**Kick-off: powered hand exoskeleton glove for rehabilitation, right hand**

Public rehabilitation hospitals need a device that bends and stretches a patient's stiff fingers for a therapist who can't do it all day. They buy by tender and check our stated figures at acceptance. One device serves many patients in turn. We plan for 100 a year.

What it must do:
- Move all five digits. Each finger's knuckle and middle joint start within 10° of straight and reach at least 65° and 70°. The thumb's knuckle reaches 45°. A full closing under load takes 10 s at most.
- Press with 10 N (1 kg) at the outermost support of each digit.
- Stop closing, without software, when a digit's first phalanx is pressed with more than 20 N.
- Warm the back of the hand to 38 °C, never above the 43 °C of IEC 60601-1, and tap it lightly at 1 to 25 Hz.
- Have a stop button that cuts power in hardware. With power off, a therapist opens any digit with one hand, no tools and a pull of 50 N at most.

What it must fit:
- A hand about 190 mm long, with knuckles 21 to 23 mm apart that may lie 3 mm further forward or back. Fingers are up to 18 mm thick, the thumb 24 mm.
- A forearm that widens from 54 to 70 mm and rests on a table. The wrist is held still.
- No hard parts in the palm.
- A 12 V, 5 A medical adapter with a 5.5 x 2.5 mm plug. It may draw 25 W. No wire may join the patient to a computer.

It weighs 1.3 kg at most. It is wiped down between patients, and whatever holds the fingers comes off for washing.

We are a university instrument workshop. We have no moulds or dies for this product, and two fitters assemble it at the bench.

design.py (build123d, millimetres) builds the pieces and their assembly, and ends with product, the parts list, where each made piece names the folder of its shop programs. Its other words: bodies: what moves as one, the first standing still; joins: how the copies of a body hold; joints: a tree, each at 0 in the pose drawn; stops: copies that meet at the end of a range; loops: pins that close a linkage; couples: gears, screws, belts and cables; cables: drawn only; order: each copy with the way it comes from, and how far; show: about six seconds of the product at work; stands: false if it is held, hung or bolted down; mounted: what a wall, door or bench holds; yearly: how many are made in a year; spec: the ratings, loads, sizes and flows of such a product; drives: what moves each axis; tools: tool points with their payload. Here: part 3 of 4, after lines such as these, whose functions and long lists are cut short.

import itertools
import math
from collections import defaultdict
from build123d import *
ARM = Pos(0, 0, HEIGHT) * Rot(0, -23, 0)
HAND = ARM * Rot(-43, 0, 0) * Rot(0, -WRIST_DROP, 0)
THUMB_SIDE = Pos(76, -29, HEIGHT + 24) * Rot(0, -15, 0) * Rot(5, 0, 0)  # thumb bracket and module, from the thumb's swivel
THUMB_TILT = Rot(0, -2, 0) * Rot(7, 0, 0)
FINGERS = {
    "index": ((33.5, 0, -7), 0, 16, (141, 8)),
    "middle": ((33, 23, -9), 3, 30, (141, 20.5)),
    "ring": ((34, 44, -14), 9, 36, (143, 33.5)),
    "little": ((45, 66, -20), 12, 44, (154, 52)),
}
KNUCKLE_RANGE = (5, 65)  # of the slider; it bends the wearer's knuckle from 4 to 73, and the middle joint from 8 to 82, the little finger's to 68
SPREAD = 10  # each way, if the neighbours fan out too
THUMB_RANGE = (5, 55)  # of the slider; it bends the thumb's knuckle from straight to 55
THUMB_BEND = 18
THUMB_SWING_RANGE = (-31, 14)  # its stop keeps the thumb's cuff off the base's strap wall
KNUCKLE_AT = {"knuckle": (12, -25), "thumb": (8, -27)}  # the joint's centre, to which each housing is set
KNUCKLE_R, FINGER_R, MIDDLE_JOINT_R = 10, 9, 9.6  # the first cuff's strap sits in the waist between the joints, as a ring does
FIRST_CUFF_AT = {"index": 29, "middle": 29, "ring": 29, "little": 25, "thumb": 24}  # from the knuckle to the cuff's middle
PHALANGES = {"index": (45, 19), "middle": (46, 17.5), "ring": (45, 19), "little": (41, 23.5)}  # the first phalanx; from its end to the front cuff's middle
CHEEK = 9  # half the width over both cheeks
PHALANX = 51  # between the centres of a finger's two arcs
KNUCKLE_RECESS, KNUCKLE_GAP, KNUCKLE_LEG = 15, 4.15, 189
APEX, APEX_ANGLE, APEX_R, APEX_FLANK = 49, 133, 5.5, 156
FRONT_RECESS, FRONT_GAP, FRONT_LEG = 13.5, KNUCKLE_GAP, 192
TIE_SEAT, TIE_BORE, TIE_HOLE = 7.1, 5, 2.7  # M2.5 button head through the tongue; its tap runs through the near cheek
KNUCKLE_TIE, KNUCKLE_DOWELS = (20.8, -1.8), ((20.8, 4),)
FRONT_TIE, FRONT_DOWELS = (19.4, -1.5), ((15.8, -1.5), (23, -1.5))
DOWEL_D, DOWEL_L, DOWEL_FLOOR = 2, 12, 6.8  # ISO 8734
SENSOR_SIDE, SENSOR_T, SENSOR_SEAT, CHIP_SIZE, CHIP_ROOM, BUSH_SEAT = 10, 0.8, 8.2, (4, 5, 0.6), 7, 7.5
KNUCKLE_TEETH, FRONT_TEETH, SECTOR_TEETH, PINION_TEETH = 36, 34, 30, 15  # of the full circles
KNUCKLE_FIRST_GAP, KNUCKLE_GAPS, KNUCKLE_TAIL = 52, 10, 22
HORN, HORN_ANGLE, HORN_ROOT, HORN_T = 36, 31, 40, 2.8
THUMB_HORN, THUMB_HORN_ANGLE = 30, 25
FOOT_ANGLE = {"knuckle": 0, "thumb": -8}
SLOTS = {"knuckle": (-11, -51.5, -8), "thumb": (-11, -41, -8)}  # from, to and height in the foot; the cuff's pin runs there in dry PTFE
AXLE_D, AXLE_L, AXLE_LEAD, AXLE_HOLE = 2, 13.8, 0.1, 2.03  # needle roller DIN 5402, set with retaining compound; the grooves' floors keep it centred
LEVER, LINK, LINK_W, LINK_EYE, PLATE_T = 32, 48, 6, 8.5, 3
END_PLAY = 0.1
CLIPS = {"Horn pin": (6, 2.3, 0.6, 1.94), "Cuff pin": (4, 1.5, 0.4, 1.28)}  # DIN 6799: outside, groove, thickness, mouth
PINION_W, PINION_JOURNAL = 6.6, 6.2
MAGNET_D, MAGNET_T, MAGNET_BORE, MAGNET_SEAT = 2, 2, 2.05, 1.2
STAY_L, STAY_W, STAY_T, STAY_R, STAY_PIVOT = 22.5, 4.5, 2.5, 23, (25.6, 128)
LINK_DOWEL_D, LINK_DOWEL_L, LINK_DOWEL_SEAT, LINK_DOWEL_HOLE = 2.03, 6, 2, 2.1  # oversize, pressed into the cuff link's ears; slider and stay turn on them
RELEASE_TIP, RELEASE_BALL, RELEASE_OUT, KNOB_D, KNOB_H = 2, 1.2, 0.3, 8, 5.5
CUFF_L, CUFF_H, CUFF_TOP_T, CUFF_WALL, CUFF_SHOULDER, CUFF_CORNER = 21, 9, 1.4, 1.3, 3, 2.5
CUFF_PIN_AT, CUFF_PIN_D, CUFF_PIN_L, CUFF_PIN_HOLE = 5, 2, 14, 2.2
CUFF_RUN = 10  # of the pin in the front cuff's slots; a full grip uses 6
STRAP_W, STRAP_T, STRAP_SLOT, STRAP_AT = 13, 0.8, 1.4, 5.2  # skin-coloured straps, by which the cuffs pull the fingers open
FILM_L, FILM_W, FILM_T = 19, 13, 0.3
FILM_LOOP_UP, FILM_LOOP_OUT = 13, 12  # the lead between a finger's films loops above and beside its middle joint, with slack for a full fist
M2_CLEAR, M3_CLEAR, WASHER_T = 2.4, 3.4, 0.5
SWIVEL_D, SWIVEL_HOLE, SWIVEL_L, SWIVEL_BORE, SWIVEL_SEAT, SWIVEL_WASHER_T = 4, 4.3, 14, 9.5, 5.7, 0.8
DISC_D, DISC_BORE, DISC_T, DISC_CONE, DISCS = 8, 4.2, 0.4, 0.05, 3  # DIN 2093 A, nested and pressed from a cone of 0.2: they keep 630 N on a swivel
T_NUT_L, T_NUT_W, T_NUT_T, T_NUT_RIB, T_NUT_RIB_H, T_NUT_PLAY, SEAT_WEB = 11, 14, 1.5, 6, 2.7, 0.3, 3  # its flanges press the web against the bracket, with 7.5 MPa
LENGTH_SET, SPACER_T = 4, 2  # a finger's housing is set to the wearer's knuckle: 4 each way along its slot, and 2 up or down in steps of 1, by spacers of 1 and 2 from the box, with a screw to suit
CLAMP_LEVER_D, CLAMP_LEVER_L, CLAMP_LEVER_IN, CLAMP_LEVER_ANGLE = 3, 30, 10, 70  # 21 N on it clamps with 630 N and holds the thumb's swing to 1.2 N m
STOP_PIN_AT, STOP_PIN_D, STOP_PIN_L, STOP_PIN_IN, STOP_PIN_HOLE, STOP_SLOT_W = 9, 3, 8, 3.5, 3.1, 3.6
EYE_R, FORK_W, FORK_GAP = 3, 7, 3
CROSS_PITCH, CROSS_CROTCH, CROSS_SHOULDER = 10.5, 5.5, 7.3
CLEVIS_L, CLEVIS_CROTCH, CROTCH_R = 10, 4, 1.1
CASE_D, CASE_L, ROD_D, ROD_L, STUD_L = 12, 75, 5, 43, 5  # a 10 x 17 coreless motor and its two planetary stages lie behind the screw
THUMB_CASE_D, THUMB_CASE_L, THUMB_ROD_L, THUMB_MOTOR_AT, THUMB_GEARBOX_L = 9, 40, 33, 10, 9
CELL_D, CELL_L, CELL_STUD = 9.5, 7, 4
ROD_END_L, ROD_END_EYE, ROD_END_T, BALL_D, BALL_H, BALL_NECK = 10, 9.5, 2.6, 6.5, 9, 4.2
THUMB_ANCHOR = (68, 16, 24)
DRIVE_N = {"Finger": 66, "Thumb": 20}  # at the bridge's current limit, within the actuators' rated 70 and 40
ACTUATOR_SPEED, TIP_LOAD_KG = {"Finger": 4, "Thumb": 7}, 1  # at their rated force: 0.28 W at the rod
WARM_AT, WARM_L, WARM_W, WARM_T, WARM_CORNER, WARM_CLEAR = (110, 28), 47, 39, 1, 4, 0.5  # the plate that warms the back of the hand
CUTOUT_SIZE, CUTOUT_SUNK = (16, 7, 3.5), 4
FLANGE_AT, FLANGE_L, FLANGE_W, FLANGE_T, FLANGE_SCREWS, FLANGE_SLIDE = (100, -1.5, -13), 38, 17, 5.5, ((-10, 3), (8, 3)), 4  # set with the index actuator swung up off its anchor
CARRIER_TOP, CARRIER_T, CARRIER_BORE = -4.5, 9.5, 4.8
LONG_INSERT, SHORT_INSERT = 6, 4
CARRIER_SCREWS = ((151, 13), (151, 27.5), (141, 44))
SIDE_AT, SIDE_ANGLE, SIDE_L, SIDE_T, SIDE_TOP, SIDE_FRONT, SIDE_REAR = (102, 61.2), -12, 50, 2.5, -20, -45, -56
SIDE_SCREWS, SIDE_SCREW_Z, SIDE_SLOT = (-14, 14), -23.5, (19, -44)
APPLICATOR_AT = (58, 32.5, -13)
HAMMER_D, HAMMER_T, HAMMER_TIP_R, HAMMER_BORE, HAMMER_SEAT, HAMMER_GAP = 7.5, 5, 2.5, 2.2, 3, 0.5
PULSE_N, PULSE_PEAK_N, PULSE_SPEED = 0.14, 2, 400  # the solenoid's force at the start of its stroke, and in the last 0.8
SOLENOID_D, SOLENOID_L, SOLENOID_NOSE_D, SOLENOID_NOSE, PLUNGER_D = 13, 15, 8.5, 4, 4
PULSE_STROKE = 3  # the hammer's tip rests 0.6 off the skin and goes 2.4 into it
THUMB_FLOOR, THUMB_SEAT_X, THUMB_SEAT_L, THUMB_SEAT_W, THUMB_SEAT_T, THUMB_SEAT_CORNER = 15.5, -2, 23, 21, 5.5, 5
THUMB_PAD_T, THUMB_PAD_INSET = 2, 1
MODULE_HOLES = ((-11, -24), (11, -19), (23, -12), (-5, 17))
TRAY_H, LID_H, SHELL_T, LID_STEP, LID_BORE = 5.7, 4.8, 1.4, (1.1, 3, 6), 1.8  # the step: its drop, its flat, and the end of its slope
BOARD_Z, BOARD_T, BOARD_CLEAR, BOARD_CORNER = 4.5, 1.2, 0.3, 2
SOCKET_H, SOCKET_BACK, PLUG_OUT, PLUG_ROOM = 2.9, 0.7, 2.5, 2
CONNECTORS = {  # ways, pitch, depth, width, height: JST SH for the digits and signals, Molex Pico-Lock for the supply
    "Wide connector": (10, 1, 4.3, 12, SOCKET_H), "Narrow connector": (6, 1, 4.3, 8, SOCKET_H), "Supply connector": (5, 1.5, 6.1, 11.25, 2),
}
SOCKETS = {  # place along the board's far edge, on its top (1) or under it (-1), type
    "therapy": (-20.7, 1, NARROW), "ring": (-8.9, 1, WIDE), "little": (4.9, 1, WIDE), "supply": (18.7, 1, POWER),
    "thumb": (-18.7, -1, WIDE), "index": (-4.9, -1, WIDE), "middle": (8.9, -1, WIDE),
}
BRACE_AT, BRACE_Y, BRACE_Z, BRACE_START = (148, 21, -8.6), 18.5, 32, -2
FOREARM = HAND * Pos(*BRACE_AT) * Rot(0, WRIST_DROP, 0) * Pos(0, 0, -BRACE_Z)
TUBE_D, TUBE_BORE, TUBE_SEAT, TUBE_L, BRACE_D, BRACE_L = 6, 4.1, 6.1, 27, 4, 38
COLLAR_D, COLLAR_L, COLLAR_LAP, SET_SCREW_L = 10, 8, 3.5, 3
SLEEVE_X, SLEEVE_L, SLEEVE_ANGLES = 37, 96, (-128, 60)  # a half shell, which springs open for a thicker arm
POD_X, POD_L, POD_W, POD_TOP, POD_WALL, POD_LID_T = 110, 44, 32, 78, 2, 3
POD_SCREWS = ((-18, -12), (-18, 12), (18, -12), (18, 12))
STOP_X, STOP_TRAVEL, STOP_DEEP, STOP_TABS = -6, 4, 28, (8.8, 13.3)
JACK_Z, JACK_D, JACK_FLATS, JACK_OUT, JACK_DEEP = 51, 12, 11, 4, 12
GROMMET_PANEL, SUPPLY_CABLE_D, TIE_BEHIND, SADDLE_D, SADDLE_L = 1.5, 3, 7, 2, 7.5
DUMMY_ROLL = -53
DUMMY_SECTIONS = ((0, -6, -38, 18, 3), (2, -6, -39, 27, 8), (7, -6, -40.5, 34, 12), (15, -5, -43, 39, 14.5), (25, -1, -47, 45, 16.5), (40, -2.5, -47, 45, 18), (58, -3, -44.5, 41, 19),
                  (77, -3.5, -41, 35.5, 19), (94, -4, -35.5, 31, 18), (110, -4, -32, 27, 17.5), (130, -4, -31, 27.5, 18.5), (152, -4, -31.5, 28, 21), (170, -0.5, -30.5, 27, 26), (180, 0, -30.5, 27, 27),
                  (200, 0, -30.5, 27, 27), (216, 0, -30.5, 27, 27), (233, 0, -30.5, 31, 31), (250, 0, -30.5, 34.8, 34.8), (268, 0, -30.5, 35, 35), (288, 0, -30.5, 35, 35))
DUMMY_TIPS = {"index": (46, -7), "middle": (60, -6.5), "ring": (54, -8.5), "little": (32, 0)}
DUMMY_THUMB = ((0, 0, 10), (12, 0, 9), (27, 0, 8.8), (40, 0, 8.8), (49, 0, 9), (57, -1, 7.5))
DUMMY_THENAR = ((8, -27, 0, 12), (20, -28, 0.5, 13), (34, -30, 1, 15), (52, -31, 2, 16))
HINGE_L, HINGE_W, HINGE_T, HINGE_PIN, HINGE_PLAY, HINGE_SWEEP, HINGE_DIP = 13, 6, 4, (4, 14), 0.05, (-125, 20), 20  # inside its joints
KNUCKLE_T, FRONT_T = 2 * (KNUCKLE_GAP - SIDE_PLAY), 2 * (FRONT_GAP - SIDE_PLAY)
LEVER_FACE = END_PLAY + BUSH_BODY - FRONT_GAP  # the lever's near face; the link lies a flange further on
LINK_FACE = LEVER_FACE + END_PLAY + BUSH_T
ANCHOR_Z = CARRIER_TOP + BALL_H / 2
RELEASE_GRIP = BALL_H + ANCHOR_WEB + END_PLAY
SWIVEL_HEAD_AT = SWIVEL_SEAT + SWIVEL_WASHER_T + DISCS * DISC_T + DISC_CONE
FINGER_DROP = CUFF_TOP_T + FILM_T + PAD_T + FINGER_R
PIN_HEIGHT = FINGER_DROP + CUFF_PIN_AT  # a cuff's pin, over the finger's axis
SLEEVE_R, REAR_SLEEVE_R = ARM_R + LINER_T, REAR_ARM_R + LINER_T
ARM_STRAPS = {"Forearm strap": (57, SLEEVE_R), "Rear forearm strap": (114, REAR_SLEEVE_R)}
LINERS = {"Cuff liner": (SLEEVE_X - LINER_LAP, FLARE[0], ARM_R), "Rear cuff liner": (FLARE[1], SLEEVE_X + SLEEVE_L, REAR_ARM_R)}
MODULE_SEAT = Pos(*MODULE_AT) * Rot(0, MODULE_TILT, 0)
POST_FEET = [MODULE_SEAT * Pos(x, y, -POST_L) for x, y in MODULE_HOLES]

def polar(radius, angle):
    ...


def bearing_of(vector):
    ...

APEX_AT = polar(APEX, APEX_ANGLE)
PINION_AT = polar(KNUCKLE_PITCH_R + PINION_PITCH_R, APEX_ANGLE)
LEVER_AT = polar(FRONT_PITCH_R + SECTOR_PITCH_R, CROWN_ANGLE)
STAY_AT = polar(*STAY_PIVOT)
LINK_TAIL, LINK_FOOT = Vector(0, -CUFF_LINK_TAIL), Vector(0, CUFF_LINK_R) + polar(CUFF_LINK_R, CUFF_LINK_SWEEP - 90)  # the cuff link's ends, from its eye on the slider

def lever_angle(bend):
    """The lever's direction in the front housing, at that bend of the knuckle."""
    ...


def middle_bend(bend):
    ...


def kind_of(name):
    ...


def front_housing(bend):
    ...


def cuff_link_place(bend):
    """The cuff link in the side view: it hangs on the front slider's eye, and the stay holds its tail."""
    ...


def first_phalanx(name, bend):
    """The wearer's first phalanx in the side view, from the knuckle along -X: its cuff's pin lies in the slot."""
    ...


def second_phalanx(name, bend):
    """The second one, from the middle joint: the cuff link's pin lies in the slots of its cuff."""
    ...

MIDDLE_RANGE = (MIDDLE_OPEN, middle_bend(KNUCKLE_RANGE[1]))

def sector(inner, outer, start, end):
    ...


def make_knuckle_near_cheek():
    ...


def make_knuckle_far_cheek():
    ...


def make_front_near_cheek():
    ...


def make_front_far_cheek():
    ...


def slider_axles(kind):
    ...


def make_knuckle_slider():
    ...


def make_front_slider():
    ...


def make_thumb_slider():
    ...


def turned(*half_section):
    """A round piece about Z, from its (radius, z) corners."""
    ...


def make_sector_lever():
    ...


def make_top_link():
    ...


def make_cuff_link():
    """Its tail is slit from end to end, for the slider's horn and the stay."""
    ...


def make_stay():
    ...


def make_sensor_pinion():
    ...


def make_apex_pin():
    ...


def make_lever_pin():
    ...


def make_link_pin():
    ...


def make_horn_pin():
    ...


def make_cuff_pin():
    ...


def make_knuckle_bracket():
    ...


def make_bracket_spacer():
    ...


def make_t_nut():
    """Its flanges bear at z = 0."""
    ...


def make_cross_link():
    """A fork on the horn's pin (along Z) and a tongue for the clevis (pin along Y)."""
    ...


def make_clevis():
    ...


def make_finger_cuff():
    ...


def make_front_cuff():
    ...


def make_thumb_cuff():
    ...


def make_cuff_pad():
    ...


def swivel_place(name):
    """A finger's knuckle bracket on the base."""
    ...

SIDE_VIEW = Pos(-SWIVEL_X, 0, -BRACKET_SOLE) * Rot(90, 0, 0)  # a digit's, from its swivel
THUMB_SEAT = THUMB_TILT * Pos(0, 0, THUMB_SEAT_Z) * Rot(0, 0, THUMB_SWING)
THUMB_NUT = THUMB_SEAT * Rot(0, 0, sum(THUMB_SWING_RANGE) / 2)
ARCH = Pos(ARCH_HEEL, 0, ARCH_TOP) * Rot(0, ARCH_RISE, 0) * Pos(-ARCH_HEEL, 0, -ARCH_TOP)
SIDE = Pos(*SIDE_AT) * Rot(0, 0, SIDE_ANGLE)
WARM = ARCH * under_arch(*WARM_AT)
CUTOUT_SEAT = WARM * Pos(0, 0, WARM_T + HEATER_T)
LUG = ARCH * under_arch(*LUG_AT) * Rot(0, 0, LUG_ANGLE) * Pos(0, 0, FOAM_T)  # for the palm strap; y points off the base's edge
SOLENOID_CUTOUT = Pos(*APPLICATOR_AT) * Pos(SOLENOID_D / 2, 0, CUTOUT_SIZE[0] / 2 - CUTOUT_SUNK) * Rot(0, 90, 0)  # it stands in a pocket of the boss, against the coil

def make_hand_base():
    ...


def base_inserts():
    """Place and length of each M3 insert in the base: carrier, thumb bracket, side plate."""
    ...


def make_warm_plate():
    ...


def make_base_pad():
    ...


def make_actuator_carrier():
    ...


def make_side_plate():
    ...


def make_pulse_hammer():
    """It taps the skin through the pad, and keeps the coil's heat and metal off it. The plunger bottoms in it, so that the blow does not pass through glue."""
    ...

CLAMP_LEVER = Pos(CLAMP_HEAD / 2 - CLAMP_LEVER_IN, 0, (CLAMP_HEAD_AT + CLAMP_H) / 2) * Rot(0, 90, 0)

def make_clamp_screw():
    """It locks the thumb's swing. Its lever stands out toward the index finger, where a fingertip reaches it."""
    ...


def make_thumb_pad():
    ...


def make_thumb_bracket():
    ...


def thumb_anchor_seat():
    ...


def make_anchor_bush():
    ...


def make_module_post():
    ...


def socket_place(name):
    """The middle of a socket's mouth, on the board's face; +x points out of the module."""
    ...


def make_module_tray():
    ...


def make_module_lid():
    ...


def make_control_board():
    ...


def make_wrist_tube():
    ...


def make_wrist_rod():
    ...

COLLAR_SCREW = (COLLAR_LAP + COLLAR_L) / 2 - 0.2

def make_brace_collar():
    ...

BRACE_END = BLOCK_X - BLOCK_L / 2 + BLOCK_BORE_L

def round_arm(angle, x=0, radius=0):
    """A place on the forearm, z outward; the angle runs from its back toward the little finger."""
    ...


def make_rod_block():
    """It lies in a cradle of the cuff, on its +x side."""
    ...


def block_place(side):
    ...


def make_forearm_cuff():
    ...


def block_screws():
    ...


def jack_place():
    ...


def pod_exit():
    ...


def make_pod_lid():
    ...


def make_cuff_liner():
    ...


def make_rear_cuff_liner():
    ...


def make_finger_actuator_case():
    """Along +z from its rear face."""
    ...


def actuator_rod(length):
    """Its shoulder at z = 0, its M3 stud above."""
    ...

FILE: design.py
def make_grommet():
    return turned((2, 1.5), (4.5, 1.5), (4.5, 0), (3, 0), (3, -GROMMET_PANEL), (4.5, -GROMMET_PANEL), (4.5, -GROMMET_PANEL - 1.5), (2, -GROMMET_PANEL - 1.5))


def make_cable_tie():
    """Drawn tight round the supply cable and its saddle, which lie along y; its tail is cut off."""
    r = (SUPPLY_CABLE_D + SADDLE_D) / 2
    with BuildPart() as tie:
        with Locations((-r - 0.5, 0, -r - 1.8)):
            Box(5, 4.7, 3.6)
            fillet(tie.edges().filter_by(Axis.Z), 1)
            fillet(tie.faces().sort_by(Axis.Z)[0].edges(), 1 / 3)
            Box(2, 3.1, 3.6, mode=Mode.SUBTRACT)
            Box(1, 2.5, 3.6)
        with BuildSketch(Plane.XZ):
            for radius, mode in ((r + 1, Mode.ADD), (r, Mode.SUBTRACT)):
                Circle(radius, mode=mode)
                Rectangle(radius, radius, align=Align.MAX, mode=mode)
        extrude(amount=1.25, both=True)
    return tie.part


# ================================================================ The dummy hand that wears it (a prop)
# Its digits are hinged at their own knuckles and middle joints, which close the loops through the cuffs.
# Its knuckles turn with the housings when spread or swing is set

def seat_place(name):
    return THUMB_SIDE * THUMB_SEAT if name == "thumb" else HAND * swivel_place(name)


def digit_place(name):
    """A digit's side view, from the centre of its first arc."""
    return seat_place(name) * SIDE_VIEW


def bend_of(name):
    return THUMB_BEND if name == "thumb" else FINGERS[name][2]


def first_place(name):
    return digit_place(name) * Rot(0, 0, bend_of(name))


def second_place(name):
    return digit_place(name) * front_housing(bend_of(name)) * Rot(0, 0, middle_bend(bend_of(name)))


def root_place(name):
    return digit_place(name) * first_phalanx(name, bend_of(name))


def end_place(name):
    return digit_place(name) * second_phalanx(name, bend_of(name))


def cuff_pin_place(name, which):
    return root_place(name) * Pos(-FIRST_CUFF_AT[name], PIN_HEIGHT) if which == "first" else digit_place(name) * cuff_link_place(bend_of(name)) * Pos(LINK_FOOT)


def cuff_place(name, which):
    """The middle of a cuff's top face. The front cuff is turned end for end."""
    return root_place(name) * Pos(-FIRST_CUFF_AT[name], FINGER_DROP) if which == "first" else end_place(name) * Pos(-PHALANGES[name][1], FINGER_DROP) * Rot(0, 180, 0)


def flesh(path, grow=0):
    """A smooth limb through (point, radius), round at both ends, lofted through evenly spaced rings."""
    points, radii = [Vector(point) for point, _ in path], [radius + grow for _, radius in path]
    run = [0, *itertools.accumulate((b - a).length for a, b in zip(points, points[1:]))]
    spine, count = Edge.make_spline(points), round(run[-1] / 3.5)
    rings = []
    for k in range(count + 1):
        along = run[-1] * k / count
        i = max(j for j in range(len(run) - 1) if run[j] <= along)
        rings.append((spine @ (k / count), spine % (k / count), radii[i] + (radii[i + 1] - radii[i]) * (along - run[i]) / (run[i + 1] - run[i])))
    dome = lambda point, axis, radius, way: [(point + axis * way * tip.Y, axis, tip.X) for tip in (polar(radius, a) for a in (22, 44, 64, 84))]
    with BuildPart() as limb:
        loft([Face(Wire.make_circle(radius, Plane(point, x_dir=Vector(0, 0, 1).cross(axis).cross(axis), z_dir=axis)))
              for point, axis, radius in dome(*rings[0], -1)[::-1] + rings + dome(*rings[-1], 1)])
    return limb.part


def dummy_hinge(grow=0):
    """A tongue along +X, with a pin through its end."""
    with BuildPart() as hinge:
        with BuildSketch():
            SlotCenterPoint((HINGE_L / 2, 0), (0, 0), HINGE_W + 2 * grow)
        extrude(amount=HINGE_T / 2 + grow, both=True)
        Cylinder(HINGE_PIN[0] / 2 + grow, HINGE_PIN[1] + 2 * grow)
    return hinge.part


def hinged(blank):
    """A phalanx with room for the tongue that it swings on."""
    room, sweep = dummy_hinge(HINGE_PLAY), sector(1, HINGE_L, *HINGE_SWEEP)
    with BuildPart() as phalanx:
        add(blank)
        extrude(sweep, HINGE_T / 2 + HINGE_PLAY, both=True, mode=Mode.SUBTRACT)
        add(room, mode=Mode.SUBTRACT)
    return phalanx.part


def knuckle_place(name):
    return digit_place(name) * Pos(*KNUCKLE_AT[kind_of(name)]) * Rot(0, 0, -HINGE_DIP)


def finger_root(name, grow=0):
    waist = [((edge * STRAP_W / 2 - FIRST_CUFF_AT[name], 0), FINGER_R) for edge in (1, -1)]
    return flesh([((0, 0), KNUCKLE_R), *waist, ((-PHALANGES[name][0], 0), MIDDLE_JOINT_R)], grow)


def finger_end(name, grow=0):
    (length, down), held = DUMMY_TIPS[name], PHALANGES[name][1] + STRAP_W / 2
    bent = lambda share: (-held - (length - held) * share, -down * share**2)
    return flesh([((0, 0), MIDDLE_JOINT_R + 0.2), ((-10, 0), FINGER_R), (bent(0), FINGER_R - 0.2), (bent(0.5), FINGER_R - 0.8), (bent(1), FINGER_R - 2.5)], grow)


def dummy_first(name):
    root, end, hinge = hinged(finger_root(name)), root_place(name).inverse() * end_place(name) * finger_end(name, 0.2), dummy_hinge(HINGE_PLAY)
    with BuildPart() as phalanx:
        add(root)
        add(end, mode=Mode.SUBTRACT)
        with Locations((-PHALANGES[name][0], 0)):
            add(hinge, mode=Mode.SUBTRACT)
    return phalanx.part


def dummy_thumb(grow=0):
    return flesh([((-along, -down), radius) for along, down, radius in DUMMY_THUMB], grow)


def make_dummy_hand():
    sections = [Plane((x, y, z), x_dir=(0, math.cos(math.radians(DUMMY_ROLL)), math.sin(math.radians(DUMMY_ROLL))), z_dir=(1, 0, 0)) * Ellipse(a, b) for x, y, z, a, b in DUMMY_SECTIONS]
    back = ARM.inverse()
    thenar = back * digit_place("thumb") * flesh([((x, y, z), radius) for x, y, z, radius in DUMMY_THENAR])
    roots = [back * root_place(name) * finger_root(name, 0.3) for name in FINGERS] + [back * root_place("thumb") * dummy_thumb(0.3)]
    knuckles = [back * knuckle_place(name) * dummy_hinge(HINGE_PLAY) for name in (*FINGERS, "thumb")]
    with BuildPart() as hand:
        loft(sections)
        add(thenar)
        fillet(hand.edges(Select.NEW), 8)
        for room in (*roots, *knuckles):
            add(room, mode=Mode.SUBTRACT)
    return hand.part


# ================================================================ Where each copy sits, and the order of assembly
# Every thread in metal but the swivels' screws, the thumb's clamp screw and the collars' set screws goes in with thread locker, which has no join of its own

PLACES, BODIES, COPIES = defaultdict(list), {"base": []}, {}
JOINS, JOINTS, STOPS, LOOPS, COUPLES, DRIVES, TOOLS, GROUPS, STRAPS = ([] for _ in range(9))
FLIP = Rot(180, 0, 0)


def copy(name, place, body="base"):
    PLACES[name].append(place)
    BODIES.setdefault(body, []).append(label := f"{name}-{len(PLACES[name])}")
    return label


def at(place, x=0, y=0, z=0):
    return [round(v, 4) for v in (place * Pos(x, y, z)).position]


def way(place, x=0, y=0, z=1):
    return [round(v, 6) for v in (place * Pos(x, y, z)).position - place.position]


def put(copies, direction=None, travel=30):
    return {"put": [copies] if isinstance(copies, str) else list(copies)} | ({"from": direction, "travel": travel} if direction else {})


def fit(name, place, body="base", into=None, join="press", side=1, travel=30):
    """The step that puts a new copy in along its own axis."""
    label = copy(name, place, body)
    if into:
        JOINS.append([label, into, join])
    return put(label, way(place, z=side), travel)


def label_of(step):
    return step["put"][0]


def group(name, *steps):
    GROUPS.append({"group": name, "steps": list(steps)})
    return "@" + name


def joint(name, kind, on, moves, place, span=None, **more):
    JOINTS.append({"name": name, "type": kind, "on": on, "moves": moves, "at": at(place), "axis": way(place)} | ({"range": span} if span else {}) | more)


def from_drawn(span, drawn):
    return [round(end - drawn, 2) for end in span]


def slider_group(kind, place, body):
    """A slider with its axles in and its four rollers on. Each axle runs right through both of its rollers."""
    part, thickness = copy(f"{kind.capitalize()} slider", place, body), FRONT_T if kind == "front" else KNUCKLE_T
    steps = [put(part)]
    for centre in slider_axles(kind):
        steps.append(fit("Roller axle", place * Pos(centre) * Pos(0, 0, -AXLE_L / 2), body, part, "glue"))
        steps += [fit("Roller bearing", place * Pos(centre) * turn * Pos(0, 0, thickness / 2), body) for turn in (Pos(), FLIP)]
    if kind == "knuckle":
        steps += [fit("Cheek dowel", place * Pos(x - PHALANX, y, -DOWEL_L / 2), body, part) for x, y in FRONT_DOWELS]
    return part, group(f"{body} slider", *steps)


def strap_on(name, place, piece, body="base"):
    STRAPS.append(strap := copy(name, place, body))
    JOINS.append([strap, piece, "tie"])  # looped round the bars of its slots


def clip_step(name, pin_copy, face, body):
    """The clip under that face, pushed on from +y."""
    clip = copy("Pin clip" if name == "Horn pin" else "Cuff clip", face * Pos(0, 0, -END_PLAY - CLIPS[name][2]) * Rot(0, 0, -90), body)
    JOINS.append([clip, pin_copy, "snap"])
    return put(clip, way(face, 0, 1, 0))


def fork_pin(place, body, hemmed_in=False):
    """A pin through the fork that is centred on the place, its head at +z, and the clip on its other end. Between two fingers it is brought in from above."""
    pin_copy = copy("Horn pin", place * Pos(0, 0, FORK_W / 2), body)
    path = [way(place, z=FORK_W + 3), way(place, 0, 40, 0) if hemmed_in else way(place, z=20)]
    return [{"put": [pin_copy], "path": path}, clip_step("Horn pin", pin_copy, place * Pos(0, 0, -FORK_W / 2), body)]


def cuff_steps(name, which):
    """Film and pad are stuck into the cuff; its lugs go over the slider's foot or the cuff link, and the pin is clipped in, so that the cuff can come off to be washed."""
    place, body = cuff_place(name, which), f"{name} {which} cuff"
    kind, pin_body = ("Front", f"{name} front pin") if which == "front" else ("Thumb" if name == "thumb" else "Finger", body)
    under, pin_place = place * Pos(0, -CUFF_TOP_T, 0) * Rot(90, 0, 0), Location(cuff_pin_place(name, which).position, place.orientation)
    saddle = copy(f"{kind} cuff", place, body)
    film = fit("Force film", under, body, saddle, "glue")
    padded = group(body, put(saddle), film, fit("Cuff pad", under * Pos(0, 0, FILM_T), body, label_of(film), "glue"))
    strap_on(f"{kind} strap", place, saddle, body)
    if kind != "Finger":
        TOOLS.append({"on": saddle, "at": at(under), "payload_kg": TIP_LOAD_KG})
    through = fit("Cuff pin", pin_place, pin_body)
    clips = [clip_step("Cuff pin", label_of(through), pin_place * Rot(0, 0, 90) * Rot(0, turn, 0) * Pos(0, 0, -CUFF_PIN_L / 2), pin_body) for turn in (0, 180)]
    return [put(padded, way(under)), through, *clips]


def first_cuff_steps(name):
    kind, pin_place = kind_of(name), cuff_pin_place(name, "first")
    foot = first_place(name) * Rot(0, 0, FOOT_ANGLE[kind])
    (start, end, _), along = SLOTS[kind], (foot.inverse() * pin_place).position.X
    joint(f"{name} first cuff", "turn-slide", f"{name} first link", f"{name} first cuff", pin_place, from_drawn((end, start), along), axis=way(foot, 1, 0, 0), about=way(foot))
    LOOPS.append({"between": [f"{name} first cuff", f"{name} housing"], "at": at(root_place(name)), "axis": way(foot)})
    return cuff_steps(name, "first")


def linked_slider(name):
    """The front slider, with the cuff link pinned to it and the stay to the link's tail."""
    frame, bend, body, stay_body = digit_place(name), bend_of(name), f"{name} cuff link", f"{name} stay"
    place, pivot = frame * cuff_link_place(bend), frame * front_housing(bend) * Pos(STAY_AT)
    tail = place * Pos(LINK_TAIL)
    front_slider, front_set = slider_group("front", second_place(name), f"{name} second link")
    link, stay = copy("Cuff link", place, body), copy("Stay", pivot * Rot(0, 0, bearing_of((pivot.inverse() * tail).position)) * Pos(0, 0, -STAY_T / 2), stay_body)
    dowels = [fit("Link dowel", eye * Pos(0, 0, -LINK_DOWEL_L / 2), body, link) for eye in (place, tail)]
    joint(body, "hinge", f"{name} second link", body, place)
    joint(stay_body, "hinge", body, stay_body, tail)
    LOOPS.append({"between": [stay_body, f"{name} first link"], "at": at(pivot), "axis": way(place)})
    return front_slider, group(body, put(front_set), put(link, way(place, 1, 0, 0)), dowels[0], put(stay, way(place, 0, -1, 0)), dowels[1])


def front_cuff_steps(name):
    body, pin_body, phalanx, pin_place = f"{name} front cuff", f"{name} front pin", end_place(name), cuff_pin_place(name, "front")
    behind = -PHALANGES[name][1] - (phalanx.inverse() * pin_place).position.X
    joint(pin_body, "hinge", f"{name} cuff link", pin_body, pin_place)
    joint(body, "slide", pin_body, body, pin_place, from_drawn((-CUFF_RUN / 2, CUFF_RUN / 2), behind), axis=way(phalanx, 1, 0, 0))
    LOOPS.append({"between": [body, f"{name} first cuff"], "at": at(phalanx), "axis": way(phalanx)})
    return cuff_steps(name, "front")

def digit_group(name):
    """One digit, built up on its near cheek."""
    thumb = name == "thumb"
    kind, bend = kind_of(name), bend_of(name)
    seat, frame, first = seat_place(name), digit_place(name), first_place(name)
    housing, moving, near, far = f"{name} housing", f"{name} first link", way(frame), way(frame, z=-1)
    bracket, near_cheek, far_cheek = (copy(piece, place, housing) for piece, place in (("Knuckle bracket", seat), ("Knuckle near cheek", frame), ("Knuckle far cheek", frame)))
    slider_copy, slider_set = slider_group(kind, first, moving)
    axle = frame * Pos(PINION_AT)
    spun = axle * Rot(0, 0, APEX_ANGLE + 180 - (bend + KNUCKLE_FIRST_GAP - APEX_ANGLE) * KNUCKLE_TEETH / PINION_TEETH)
    pinion = copy("Sensor pinion", spun, f"{name} pinion")
    steps = [
        put(group(f"{name} near cheek", put(near_cheek), fit("Flanged bush", axle * FLIP * Pos(0, 0, -KNUCKLE_GAP), housing, near_cheek))),
        put(group(f"{name} knuckle bracket", put(bracket), fit("Stop pin", seat * Pos(-STOP_PIN_AT, 0, STOP_PIN_IN - STOP_PIN_L), housing, bracket, "glue", side=-1),
                  fit("Cheek dowel", frame * Pos(*KNUCKLE_DOWELS[0], -DOWEL_L / 2), housing, bracket)), far),
        put(group(f"{name} gears", put(pinion), fit("Sensor magnet", spun * FLIP * Pos(0, 0, PINION_JOURNAL - MAGNET_SEAT), f"{name} pinion", pinion, "glue"),
                  put(slider_set, way(frame, *-PINION_AT.normalized()), 40)), far),
    ]
    closing = [
        put(group(f"{name} far cheek", put(far_cheek), fit("Flanged bush", axle * Pos(0, 0, -KNUCKLE_GAP), housing, far_cheek),
                  fit("Angle sensor", sensor_place(name), housing, far_cheek, "glue")), far),
        fit("Tie screw", frame * Pos(*KNUCKLE_TIE, -TIE_SEAT) * FLIP, housing),
        fit("Apex pin", frame * Pos(APEX_AT) * Pos(0, 0, LEVER_FACE), housing),
    ]
    COPIES[name] = dict(bracket=bracket, slider=slider_copy)
    joint(f"{name} knuckle", "hinge", housing, moving, frame, from_drawn(THUMB_RANGE if thumb else KNUCKLE_RANGE, bend))
    joint(f"{name} pinion", "hinge", housing, f"{name} pinion", axle)
    COUPLES.append({"follows": f"{name} pinion", "drive": f"{name} knuckle", "ratio": -KNUCKLE_TEETH / PINION_TEETH, "between": [pinion, slider_copy]})
    if thumb:
        return group(f"{name} digit", *steps, *closing, *first_cuff_steps(name))
    front = frame * front_housing(bend)
    lever_place = front * Pos(LEVER_AT) * Rot(0, 0, lever_angle(bend)) * Pos(0, 0, LEVER_FACE)
    tip = lever_place * Pos(LEVER, 0)
    tip_at = (frame.inverse() * tip).position
    link_place = frame * Pos(tip_at.X, tip_at.Y, LINK_FACE) * Rot(0, 0, bearing_of(APEX_AT - tip_at))
    link, lever = copy("Top link", link_place, f"{name} link"), copy("Sector lever", lever_place, f"{name} lever")
    joint(f"{name} middle joint", "hinge", moving, f"{name} second link", front, from_drawn(MIDDLE_RANGE, middle_bend(bend)))
    front_slider, front_set = linked_slider(name)
    front_cheek = copy("Front near cheek", front, moving)
    steps += [
        put(group(f"{name} link", put(link), *[fit("Flanged bush", link_place * Pos(x, 0) * FLIP, f"{name} link", link) for x in (0, LINK)]), far),
        *closing,
        put(group(f"{name} front near cheek", put(front_cheek), fit("Cheek dowel", front * Pos(STAY_AT) * Pos(0, 0, -DOWEL_L / 2), moving, front_cheek, side=-1)), near),
        put(group(f"{name} lever", put(lever), fit("Flanged bush", lever_place, f"{name} lever", lever)), far),
        put(front_set, far),
        fit("Front far cheek", front, moving, side=-1),
        fit("Tie screw", front * Pos(*FRONT_TIE, -TIE_SEAT) * FLIP, moving),
        fit("Lever pin", front * Pos(LEVER_AT) * Pos(0, 0, -FRONT_GAP), moving),
        fit("Link pin", tip, f"{name} lever"), fit("Jam nut", tip * FLIP * Pos(0, 0, PLATE_T), f"{name} lever"),
    ]
    joint(f"{name} lever", "hinge", moving, f"{name} lever", lever_place)
    joint(f"{name} link", "hinge", f"{name} lever", f"{name} link", tip)
    LOOPS.append({"between": [f"{name} link", housing], "at": at(frame * Pos(APEX_AT)), "axis": near})
    COUPLES.append({"follows": f"{name} middle joint", "drive": f"{name} lever", "ratio": -SECTOR_TEETH / FRONT_TEETH, "between": [front_slider, lever]})
    return group(f"{name} digit", *steps, *first_cuff_steps(name), *front_cuff_steps(name))


def sensor_place(name):
    return digit_place(name) * Pos(PINION_AT) * Rot(0, 0, APEX_ANGLE) * FLIP * Pos(0, 0, SENSOR_SEAT)


def anchor_place(name):
    return THUMB_SIDE * Pos(*THUMB_ANCHOR) * THUMB_TILT if name == "thumb" else HAND * Pos(*FINGERS[name][3], ANCHOR_Z)


def actuator_line(name, bend):
    """The cross link on the horn, the clevis on the cross link, and the rod end on its ball; x runs to the anchor."""
    frame, anchor = digit_place(name), anchor_place(name)
    eye = polar(THUMB_HORN, THUMB_HORN_ANGLE + bend) if name == "thumb" else polar(HORN, HORN_ANGLE + bend)
    cross = frame * Pos(eye) * Rot(0, 0, bearing_of((frame.inverse() * anchor).position - eye))
    yaw = (cross * Pos(CROSS_PITCH, 0)).position
    return cross, *(Location(Plane(origin, x_dir=anchor.position - yaw, z_dir=way(cross, 0, 1, 0))) for origin in (yaw, anchor.position))


def actuator_length(name, bend):
    _, clevis, eye = actuator_line(name, bend)
    return (eye.position - clevis.position).length


def actuator_steps(name):
    """Rod end, load cell, actuator, clevis and cross link are screwed together, then laid on the horn and plugged into the anchor.
    The release pin is captive in the rod end's ball. Its knob lifts the actuator's tail off the anchor, and the whole actuator then slides back as the digit opens."""
    thumb = name == "thumb"
    bend, (span, size) = bend_of(name), (THUMB_RANGE, "Thumb") if thumb else (KNUCKLE_RANGE, "Finger")
    (cross, clevis_place, eye), anchor = actuator_line(name, bend), anchor_place(name)
    case, rod, forward = f"{name} actuator", f"{name} rod", Rot(0, -90, 0)
    rear, front, up = way(eye, 1, 0, 0), way(eye, -1, 0, 0), way(anchor)
    pair = [copy(f"{size} actuator case", eye * Pos(-ROD_END_L - CELL_L, 0) * forward, case), copy(f"{size} actuator rod", clevis_place * Pos(CLEVIS_L, 0) * forward, rod)]
    clevis, link = copy("Clevis", clevis_place, rod), copy("Cross link", cross, f"{name} cross link")
    rod_end = [copy("Rod end", eye, case), copy("Rod end ball", anchor)]
    release = fit("Release pin", anchor * Pos(0, 0, BALL_H / 2), into=rod_end[1], join="glue", travel=RELEASE_GRIP + RELEASE_TIP + 1)
    JOINS.append([label_of(release), COPIES["anchor bush" if thumb else "carrier"], "snap"])
    unit = group(f"{name} actuator", put(pair), put(copy("Load cell", eye * Pos(-ROD_END_L, 0) * forward, case), rear),
                 put(rod_end, rear), release, put(clevis, front), put(link, front), *fork_pin(clevis_place * FLIP if thumb else clevis_place, rod))
    stroke = from_drawn([actuator_length(name, end) for end in span], actuator_length(name, bend))
    joint(f"{name} horn", "hinge", f"{name} first link", f"{name} cross link", cross)
    joint(f"{name} clevis", "hinge", f"{name} cross link", rod, clevis_place)
    joint(f"{name} drive", "slide", rod, case, clevis_place * Rot(0, 90, 0), stroke)
    LOOPS.append({"type": "ball", "between": [case, "base"], "at": at(anchor), "axis": way(anchor)})
    DRIVES.append({"joint": f"{name} drive", "by": pair, "rated": DRIVE_N[size], "peak": DRIVE_N[size], "speed": ACTUATOR_SPEED[size]})
    return [put(unit, up, 80), *fork_pin(cross * FLIP if thumb else cross, f"{name} cross link", hemmed_in=not thumb)]


def spring_steps(seat):
    """A washer and the disc springs, in a knuckle bracket's bore."""
    floor = seat * Pos(0, 0, SWIVEL_SEAT)
    return [fit("Swivel washer", floor), *[fit("Disc spring", floor * Pos(0, 0, SWIVEL_WASHER_T + k * DISC_T)) for k in range(DISCS)]]


def finger_steps(name):
    seat = seat_place(name)
    steps = [fit("Bracket spacer", seat * Pos(0, 0, -SPACER_T), f"{name} housing"), put(digit_group(name), way(HAND), 120), *spring_steps(seat),
             screw := fit("Swivel screw", seat * Pos(0, 0, SWIVEL_HEAD_AT))]
    fanned = {f"{other} spread": math.copysign(SPREAD, FINGERS[name][1] - FINGERS[other][1]) for other in FINGERS if other != name}
    joint(f"{name} spread", "hinge", "base", f"{name} housing", seat, [-SPREAD, SPREAD], holds_by=[label_of(screw), COPIES[name]["bracket"]], after=fanned)
    return steps


def base_steps():
    base, down = copy("Hand base", HAND), way(HAND, z=-1)
    steps = [put(base), *[fit("Long insert" if length == LONG_INSERT else "Short insert", HAND * place, into=base) for place, length in base_inserts()]]
    steps += [fit("T-nut", seat_place(name) * Pos(0, 0, -SPACER_T - SEAT_WEB), side=-1) for name in FINGERS]  # the pad shuts them in
    plate = copy("Warm plate", HAND * WARM)
    heater = fit("Film heater", HAND * WARM * Pos(0, 0, WARM_T), into=plate, join="glue")
    warmer = group("warm plate", put(plate), heater, fit("Thermal cut-out", HAND * CUTOUT_SEAT, into=label_of(heater), join="glue"))
    JOINS.extend([[plate, base, "glue"], [pad := copy("Base pad", HAND * ARCH), base, "glue"]])
    steps += [put(pad, down), put(warmer, way(HAND * WARM, z=-1))]
    seat = HAND * Pos(*APPLICATOR_AT)
    pair = [copy("Solenoid", seat), copy("Solenoid plunger", seat, "striker")]
    JOINS.extend([[pair[0], base, "glue"], [cutout := copy("Solenoid cut-out", HAND * SOLENOID_CUTOUT), base, "glue"]])
    joint("pulse", "slide", "base", "striker", seat * FLIP, [0, PULSE_STROKE])
    DRIVES.append({"joint": "pulse", "by": pair, "rated": PULSE_N, "peak": PULSE_PEAK_N, "speed": PULSE_SPEED})
    striker = group("striker", put(pair), fit("Pulse hammer", seat * Pos(0, 0, -SOLENOID_NOSE - HAMMER_GAP), "striker", pair[1], "glue", side=-1))
    STOPS.append({"joint": "pulse", "at": PULSE_STROKE, "between": pair[::-1]})
    steps += [put(striker, way(seat)), put(cutout, way(seat)), carrier := fit("Actuator carrier", HAND)]
    steps += [fit("Carrier screw", HAND * Pos(x, y, CARRIER_TOP - CARRIER_BORE)) for x, y in CARRIER_SCREWS]
    COPIES["carrier"] = label_of(carrier)
    strap_on("Palm strap", HAND * LUG, base)
    return steps


def thumb_steps():
    bracket, seat = copy("Thumb bracket", THUMB_SIDE), seat_place("thumb")
    bush = fit("Anchor bush", THUMB_SIDE * thumb_anchor_seat(), into=bracket, join="glue")
    fittings = [*[fit("Short insert", THUMB_SIDE * foot, into=bracket) for foot in POST_FEET], bush, fit("T-nut", THUMB_SIDE * THUMB_NUT * Pos(0, 0, -SEAT_WEB), side=-1),
                fit("Thumb pad", THUMB_SIDE * THUMB_NUT * Pos(0, 0, -THUMB_SEAT_T - THUMB_PAD_T), into=bracket, join="glue", side=-1)]
    COPIES["anchor bush"] = label_of(bush)
    steps = [put(group("thumb bracket", put(bracket), *fittings), way(HAND, 0, -1, 0), 80)]
    for x, y in FLANGE_SCREWS:
        place = HAND * Pos(*FLANGE_AT) * Pos(x, y, FLANGE_T)
        steps += [fit("Flange washer", place), fit("Flange screw", place * Pos(0, 0, WASHER_T))]
    head = seat * Pos(0, 0, SWIVEL_HEAD_AT) * Rot(0, 0, CLAMP_LEVER_ANGLE)
    steps += [put(digit_group("thumb"), way(seat), 100), *spring_steps(seat), clamp := fit("Clamp screw", head), fit("Clamp lever", head * CLAMP_LEVER, into=label_of(clamp), travel=CLAMP_LEVER_IN + 1)]
    joint("thumb swing", "hinge", "base", "thumb housing", seat, list(THUMB_SWING_RANGE), holds_by=[label_of(clamp), COPIES["thumb"]["bracket"]])
    return steps


MODULE_PLACE = THUMB_SIDE * MODULE_SEAT
BOARD_PLACE = MODULE_PLACE * Pos(0, 0, BOARD_Z)


def module_steps():
    board = copy("Control board", BOARD_PLACE)
    sockets = [fit(kind, BOARD_PLACE * socket_place(name), into=board, join="solder") for name, (_, _, kind) in SOCKETS.items()]
    return [*[fit("Module post", THUMB_SIDE * foot) for foot in POST_FEET], fit("Module tray", MODULE_PLACE),
            put(group("board", put(board), *sockets), way(BOARD_PLACE)), fit("Module lid", MODULE_PLACE),
            *[fit("Module screw", MODULE_PLACE * Pos(x, y, TRAY_H + LID_H - LID_BORE)) for x, y in MODULE_HOLES]]


def forearm_steps():
    cuff, lid_place, along = copy("Forearm cuff", FOREARM), FOREARM * Pos(POD_X, 0, POD_TOP), way(FOREARM, 1, 0, 0)
    on_hand, on_cuff, set_screws = [], [put(cuff)], []
    for side in (-1, 1):
        line = FOREARM * Pos(0, side * BRACE_Y, BRACE_Z) * Rot(0, 90, 0)
        collar = line * Pos(0, 0, BRACE_START + TUBE_L - COLLAR_LAP)
        on_hand.append(tube := fit("Wrist tube", line * Pos(0, 0, BRACE_START), into=COPIES["carrier"], join="glue"))
        on_hand.append(fit("Brace collar", collar, into=label_of(tube), join="glue"))
        on_cuff.append(block := put(copy("Rod block", FOREARM * block_place(side)), way(FOREARM * block_place(side), -1, 0, 0)))
        on_cuff.append(fit("Wrist rod", line * Pos(0, 0, BRACE_END - BRACE_L), into=label_of(block), join="glue", side=-1))
        set_screws.append(fit("Set screw", collar * Pos(0, 0, COLLAR_SCREW) * Rot(0, -90, 0) * Pos(0, 0, BRACE_D / 2 + SET_SCREW_L)))
    on_cuff += [fit("Block screw", FOREARM * place) for place in block_screws()]
    for name in LINERS:
        JOINS.append([strip := copy(name, FOREARM), cuff, "glue"])
        on_cuff.append(put(strip, way(FOREARM * round_arm(sum(SLEEVE_ANGLES) / 2), z=-1), 80))
    JOINS.append([tie := copy("Cable tie", FOREARM * pod_exit() * Pos(-SADDLE_D / 2, 0, -TIE_BEHIND) * Rot(-90, 0, 0) * Rot(0, 180, 0)), cuff, "tie"])
    button = lid_place * Pos(STOP_X, 0, POD_LID_T)
    pair = [copy("Stop button", button), copy("Stop button head", button, "stop head")]
    joint("stop", "slide", "base", "stop head", button * FLIP, [0, STOP_TRAVEL], holds_by=pair)
    on_cuff += [
        fit("Grommet", FOREARM * pod_exit(), into=cuff, join="snap"), {"put": [tie], "in_place": "tied"},
        {"put": [copy("Supply socket", FOREARM * jack_place())], "path": [way(FOREARM, -POD_WALL - JACK_OUT - 2, 0, 0), way(FOREARM, z=40)]}, fit("Socket nut", FOREARM * jack_place()),
        put(group("pod lid", put(copy("Pod lid", lid_place)), put(pair, way(button)), fit("Button nut", lid_place * Pos(STOP_X, 0, 2), side=-1),
                  fit("Stop contacts", button, side=-1)), way(lid_place), 50),
        *[fit("Lid screw", lid_place * Pos(x, y, POD_LID_T)) for x, y in POD_SCREWS],
    ]
    for name, (x, _) in ARM_STRAPS.items():
        strap_on(name, FOREARM * Pos(x, 0), cuff)
    side = HAND * SIDE
    return [*on_hand, put(group("forearm cuff", *on_cuff), along, 60), *set_screws, put(copy("Side plate", side), way(side, 0, 1, 0)),
            *[fit("Plate screw", side * Pos(x, SIDE_T, SIDE_SCREW_Z) * Rot(-90, 0, 0)) for x in SIDE_SCREWS]]


def dummy_steps():
    """The dummy goes in from the palm's side, digit by digit; then the straps are threaded round it."""
    steps = []
    for name in ("little", "ring", "middle", "index", "thumb"):
        first, body = root_place(name), f"{name} first cuff"
        digit = [copy("Dummy hinge", knuckle_place(name), f"{name} housing"), copy("Dummy thumb" if name == "thumb" else f"Dummy {name} root", first, body)]
        if name != "thumb":
            digit += [copy("Dummy hinge", first * Pos(-PHALANGES[name][0], 0), body), copy(f"Dummy {name} end", end_place(name), f"{name} front cuff")]
        steps.append(put(digit, way(first, 0.4, -0.9, 0), 60))
    return steps + [put(copy("Dummy hand", ARM), way(HAND, z=-1), 150)] + [{"put": [strap], "in_place": "threaded"} for strap in STRAPS]


ORDER = base_steps()
for finger in FINGERS:
    ORDER += finger_steps(finger)
ORDER += thumb_steps()
for digit in (*FINGERS, "thumb"):
    ORDER += actuator_steps(digit)
ORDER += module_steps() + forearm_steps() + dummy_steps()


# ================================================================ Electrics
# Supply: 12 V, 5 A from an outside medical adapter, at the socket in the pod. All of it reaches the board by the supply cable.
# - Drive rail, 12 V, 2 A at most: through the stop button's two NC contacts, two ways of 3 A and a 3.5 A fuse. It feeds five DRV8231A bridges for the
#   actuators (24 ohm, 0.25 A at their rated force). A resistor and a capacitor limit the mean current of each, without software, at rest too: a finger's to 0.24 A,
#   or 66 N, the thumb's to 0.12 A, or 20 N. While the first cuff's film feels more than 20 N, a comparator blocks closing; opening stays free.
#   Two more, on the load cell's amplifier, hold the patient's limit of force, which a digital potentiometer keeps: one blocks closing at that push,
#   the other opening at that pull. The way back stays free, since the screws lock themselves and would keep the load on the finger.
#   Below that the controller stops at the force and angles that the therapist has set for the patient.
# - Therapy branch, behind a 1 A fuse: low-side switches for the heater and the solenoid, each 0.33 A and in series with a cut-out of its own.
# - The stop button cuts motors, heater and pulses; the screws lock themselves, so there are no brakes. Five knobs, pulled up and back,
#   unplug the actuators from their anchors and draw the digits open. The controller sees the rail fall, and starts again only when told to.
# - Logic rail, 3.3 V, 0.17 A: an AP63203 on the unswitched core and a 0.5 A fuse. It feeds the STM32F103, the multiplexer, all sensors and an
#   RN4871 Bluetooth module. The therapist's tablet gives its commands by radio, so no wire ties the patient to a computer; if the link drops, the hand opens.
# - Each digit has a ten-way plug (1 A a way) with three leads: motor and potentiometer; load cell, to an INA333; angle sensor, from
#   which a thin lead goes on, with a loop at each of the finger's joints, to the force films. Potentiometers, angles and films go to ADC inputs.
# - The actuators' leads hang in loops, long enough for the release, and the supply cable lies low, beside the knobs and under their way back.
# - The therapy plug, the only one with six ways, has the leads of heater, thermistor and solenoid.
# - The heater is held at 38 C by its thermistor, and its cut-out, sorted for 39 to 41 C, opens by 41 C, since its plate lies on the skin.
#   The solenoid's pulses last 10 ms, so at 25 Hz it takes 1 W.

def cable(diameter, *stations):
    """A station is a body, a place and a point in it; the ends have a direction too."""
    points = [Vector(at(place, *point)) for _, place, point, *_ in stations]
    through = []
    for k, (body, place, _, *heading) in enumerate(stations):
        along = way(place, *heading[0]) if heading else (points[k + 1] - points[k]).normalized() + (points[k] - points[k - 1]).normalized()
        through.append([body, [round(v, 2) for v in points[k]], [round(v, 3) for v in Vector(along).normalized()]])
    return {"d": diameter, "finish": "black rubber", "through": through}


def plug(name, across=0):
    return "base", BOARD_PLACE * socket_place(name), (PLUG_OUT - 0.4, across, CONNECTORS[SOCKETS[name][2]][4] / 2), (1, 0, 0)


def film_tail(name, which, end, heading):
    """An end of a force film; a lead arrives (1) or leaves (-1) there."""
    return f"{name} {which} cuff", cuff_place(name, which), (end * FILM_L / 2, -CUFF_TOP_T - FILM_T / 3, 0), (-end * heading, 0, 0)


def digit_cables(name):
    thumb = name == "thumb"
    frame, housing, case = digit_place(name), f"{name} housing", f"{name} actuator"
    eye, beside = actuator_line(name, bend_of(name))[2], -CHEEK - 0.8
    sensor = lambda x, y, heading: (housing, frame, (PINION_AT.X + x, PINION_AT.Y + y, beside + 0.3), heading)
    if thumb:
        leads = [
            cable(1.6, plug(name, -3), ("base", THUMB_SIDE, (8, 45, 37)), ("base", THUMB_SIDE, (8, 34, 31)), ("base", THUMB_SIDE, (13, 17, 31)), (case, eye, (-CASE_REAR - THUMB_CASE_L + 12, THUMB_MOTOR_AT, 2), (1, 0, 0))),
            cable(1, plug(name), ("base", THUMB_SIDE, (12, 49, 42)), ("base", THUMB_SIDE, (36, 44, 36)), (case, eye, (-ROD_END_L - CELL_L / 2, 0, CELL_D / 2), (0, -1, -0.4))),
            cable(1.4, plug(name, 3), ("base", THUMB_SIDE, (-3, 45, 42)), ("base", THUMB_SIDE, (-8, 28, 28)), (housing, frame, (16, 14, beside - 2)), sensor(2, -1, (-1, 0.1, 0))),
        ]
    else:
        over = lambda x, y, z, *heading: (case, eye, (-x, y, z), *heading)
        arch_over = [("base", HAND, (104 + 4 * k, 18 if name == "index" else 24, 29)) for k in range(2)]
        leads = [
            cable(1.6, plug(name, 3), arch_over[0], over(CASE_REAR + 22, 0, CASE_D / 2 + 7), over(CASE_REAR + 10, 0, CASE_D / 2, (1, 0, -0.6))),
            cable(1, plug(name), arch_over[1], over(CASE_REAR + 8, 2, CASE_D / 2 + 7), over(ROD_END_L + CELL_L / 2, 0, CELL_D / 2, (1, 0, -1))),
            cable(1.4, plug(name, -3), over(CASE_REAR + 56, 0, CASE_D / 2 + 5), over(CASE_REAR + CASE_L, 5, CASE_D / 2), (housing, frame, (14, 19, beside), (-1, -0.1, 0)), sensor(2, -1, (-1, 0.1, 0))),
        ]
    round_recess = [(housing, frame, polar(KNUCKLE_RECESS + 3, angle) + Vector(0, 0, beside)) for angle in (90, 45, 0)]
    on_finger = lambda x, y, z: (f"{name} first cuff", root_place(name), (x, y, z))
    leads.append(cable(1, sensor(0, -2, (0.9, -0.3, 0)), *round_recess, (housing, frame, (12, -8, beside)), on_finger(-7, 11, -7), film_tail(name, "first", 1, 1)))
    if not thumb:
        leads.append(cable(0.8, film_tail(name, "first", -1, -1), on_finger(-PHALANGES[name][0] - 2, FILM_LOOP_UP, -FILM_LOOP_OUT), film_tail(name, "front", -1, 1)))
    return leads


def tab(block, end, heading):
    """A solder tab of the stop button; a wire arrives (1) or leaves (-1) from below."""
    return "base", BUTTON, (block * STOP_TABS[0] / 2, end * STOP_TABS[1] / 2, -STOP_DEEP - 5), (0, 0, heading)


def core(across, heading=1):
    """Where the supply cable's jacket ends, behind its tie."""
    return "base", POD, (0, across, -TIE_BEHIND - 2.5), (0, 0, heading)


CASE_REAR = ROD_END_L + CELL_L
POD, CUTOUT, BUTTON = FOREARM * pod_exit(), HAND * CUTOUT_SEAT, FOREARM * Pos(POD_X + STOP_X, 0, POD_TOP + POD_LID_T)
JACK, COIL, COIL_CUTOUT = FOREARM * jack_place(), HAND * Pos(*APPLICATOR_AT), HAND * SOLENOID_CUTOUT
CABLES = [lead for digit in (*FINGERS, "thumb") for lead in digit_cables(digit)] + [
    cable(SUPPLY_CABLE_D, plug("supply"), ("base", HAND, (135, -8, 12)), ("base", HAND, (145, -4, 2)), ("base", HAND, (160, 3, -3.5)),
          ("base", HAND, (172, 17, -9)), ("base", FOREARM, (48, 0, SLEEVE_R + 8)), ("base", POD, (0, 0, 6), (0, 0, -1)), core(0, -1)),
    cable(1, ("base", JACK, (0, 2.5, 1 - JACK_DEEP), (0, 0, -1)), ("base", BUTTON, (8, 5, -STOP_DEEP - 7)), tab(1, 1, 1)),  # plus, to the stop button
    cable(1, tab(1, -1, -1), tab(-1, -1, 1)),  # its two contacts in series
    cable(1, tab(-1, 1, -1), core(0.8)),  # drive rail
    cable(0.8, tab(1, 1, -1), ("base", BUTTON, (0, 1.5, -STOP_DEEP - 7.5)), core(0)),  # logic rail
    cable(1, ("base", JACK, (0, -2.5, 1 - JACK_DEEP), (0, 0, -1)), ("base", BUTTON, (4, -2, -STOP_DEEP - 6)), core(-0.8)),  # minus
    cable(1, plug("therapy", 2), ("base", HAND, (90, 28, 24)), ("base", HAND, (92, 30, -4), (0, 0, -1)), ("base", CUTOUT, (-CUTOUT_SIZE[0] / 2 + 1, 0, CUTOUT_SIZE[2]), (1, 0, -0.6))),
    cable(0.8, ("base", CUTOUT, (CUTOUT_SIZE[0] / 2 - 3, 0, CUTOUT_SIZE[2]), (1, 0, 0.6)), ("base", CUTOUT, (CUTOUT_SIZE[0] / 2 + 1.2, 0, 0), (0, 0, -1))),
    cable(1.2, plug("therapy"), ("base", HAND, (93, 28, 24)), ("base", HAND, (98, 30, -4), (0, 0, -1)), ("base", CUTOUT, (-CUTOUT_SIZE[0] / 2 - 1.2, 2, 0), (0, 0, -1))),
    cable(0.9, plug("therapy", -2.5), ("base", HAND, (86, 27.5, 24)), ("base", HAND, (80, 31, 0)), ("base", COIL, (12, -5, 7)), ("base", COIL, (SOLENOID_D / 2 - 2, -4.7, 7), (-1, 0, 0))),
    cable(0.9, plug("therapy", -1.5), ("base", HAND, (86, 28.5, 24)), ("base", HAND, (80, 32.5, 2)), ("base", COIL_CUTOUT, (-4, 0, CUTOUT_SIZE[2]), (0, 0, -1))),
    cable(0.8, ("base", COIL_CUTOUT, (-1, CUTOUT_SIZE[1] / 2, 1.5), (0, 1, 0)), ("base", COIL, (SOLENOID_D / 2 - 2, 4.7, 5), (-1, -0.5, 0))),
]


if __name__ == "__main__":
    assembly = Compound(children=[
        *[place * part for part in [make_hand_base()] for place in PLACES["Hand base"]],  # Hand base
        *[place * part for part in [make_base_pad()] for place in PLACES["Base pad"]],  # Base pad
        *[place * part for part in [make_warm_plate()] for place in PLACES["Warm plate"]],  # Warm plate
        *[place * part for part in [make_actuator_carrier()] for place in PLACES["Actuator carrier"]],  # Actuator carrier
        *[place * part for part in [make_side_plate()] for place in PLACES["Side plate"]],  # Side plate
        *[place * part for part in [make_pulse_hammer()] for place in PLACES["Pulse hammer"]],  # Pulse hammer
        *[place * part for part in [make_thumb_bracket()] for place in PLACES["Thumb bracket"]],  # Thumb bracket
        *[place * part for part in [make_thumb_pad()] for place in PLACES["Thumb pad"]],  # Thumb pad
        *[place * part for part in [make_anchor_bush()] for place in PLACES["Anchor bush"]],  # Anchor bush
        *[place * part for part in [make_knuckle_bracket()] for place in PLACES["Knuckle bracket"]],  # Knuckle bracket
        *[place * part for part in [make_bracket_spacer()] for place in PLACES["Bracket spacer"]],  # Bracket spacer
        *[place * part for part in [make_t_nut()] for place in PLACES["T-nut"]],  # T-nut
        *[place * part for part in [make_knuckle_near_cheek()] for place in PLACES["Knuckle near cheek"]],  # Knuckle near cheek
        *[place * part for part in [make_knuckle_far_cheek()] for place in PLACES["Knuckle far cheek"]],  # Knuckle far cheek
        *[place * part for part in [make_front_near_cheek()] for place in PLACES["Front near cheek"]],  # Front near cheek
        *[place * part for part in [make_front_far_cheek()] for place in PLACES["Front far cheek"]],  # Front far cheek
        *[place * part for part in [make_knuckle_slider()] for place in PLACES["Knuckle slider"]],  # Knuckle slider
        *[place * part for part in [make_front_slider()] for place in PLACES["Front slider"]],  # Front slider
        *[place * part for part in [make_thumb_slider()] for place in PLACES["Thumb slider"]],  # Thumb slider
        *[place * part for part in [make_sensor_pinion()] for place in PLACES["Sensor pinion"]],  # Sensor pinion
        *[place * part for part in [make_sector_lever()] for place in PLACES["Sector lever"]],  # Sector lever
        *[place * part for part in [make_top_link()] for place in PLACES["Top link"]],  # Top link
        *[place * part for part in [make_cuff_link()] for place in PLACES["Cuff link"]],  # Cuff link
        *[place * part for part in [make_stay()] for place in PLACES["Stay"]],  # Stay
        *[place * part for part in [make_apex_pin()] for place in PLACES["Apex pin"]],  # Apex pin
        *[place * part for part in [make_lever_pin()] for place in PLACES["Lever pin"]],  # Lever pin
        *[place * part for part in [make_link_pin()] for place in PLACES["Link pin"]],  # Link pin
        *[place * part for part in [make_horn_pin()] for place in PLACES["Horn pin"]],  # Horn pin
        *[place * part for part in [make_cuff_pin()] for place in PLACES["Cuff pin"]],  # Cuff pin
        *[place * part for part in [make_clamp_screw()] for place in PLACES["Clamp screw"]],  # Clamp screw
        *[place * part for part in [make_cross_link()] for place in PLACES["Cross link"]],  # Cross link
        *[place * part for part in [make_clevis()] for place in PLACES["Clevis"]],  # Clevis
        *[place * part for part in [make_finger_cuff()] for place in PLACES["Finger cuff"]],  # Finger cuff
        *[place * part for part in [make_front_cuff()] for place in PLACES["Front cuff"]],  # Front cuff
        *[place * part for part in [make_thumb_cuff()] for place in PLACES["Thumb cuff"]],  # Thumb cuff
        *[place * part for part in [make_cuff_pad()] for place in PLACES["Cuff pad"]],  # Cuff pad
        *[place * part for part in [make_module_post()] for place in PLACES["Module post"]],  # Module post
        *[place * part for part in [make_module_tray()] for place in PLACES["Module tray"]],  # Module tray
        *[place * part for part in [make_module_lid()] for place in PLACES["Module lid"]],  # Module lid
        *[place * part for part in [make_control_board()] for place in PLACES["Control board"]],  # Control board
        *[place * part for part in [make_wrist_tube()] for place in PLACES["Wrist tube"]],  # Wrist tube
        *[place * part for part in [make_wrist_rod()] for place in PLACES["Wrist rod"]],  # Wrist rod
        *[place * part for part in [make_brace_collar()] for place in PLACES["Brace collar"]],  # Brace collar
        *[place * part for part in [make_rod_block()] for place in PLACES["Rod block"]],  # Rod block
        *[place * part for part in [make_forearm_cuff()] for place in PLACES["Forearm cuff"]],  # Forearm cuff
        *[place * part for part in [make_cuff_liner()] for place in PLACES["Cuff liner"]],  # Cuff liner
        *[place * part for part in [make_rear_cuff_liner()] for place in PLACES["Rear cuff liner"]],  # Rear cuff liner
        *[place * part for part in [make_pod_lid()] for place in PLACES["Pod lid"]],  # Pod lid
        *[place * part for part in [make_finger_actuator_case()] for place in PLACES["Finger actuator case"]],  # Finger actuator case
        *[place * part for part in [actuator_rod(ROD_L)] for place in PLACES["Finger actuator rod"]],  # Finger actuator rod
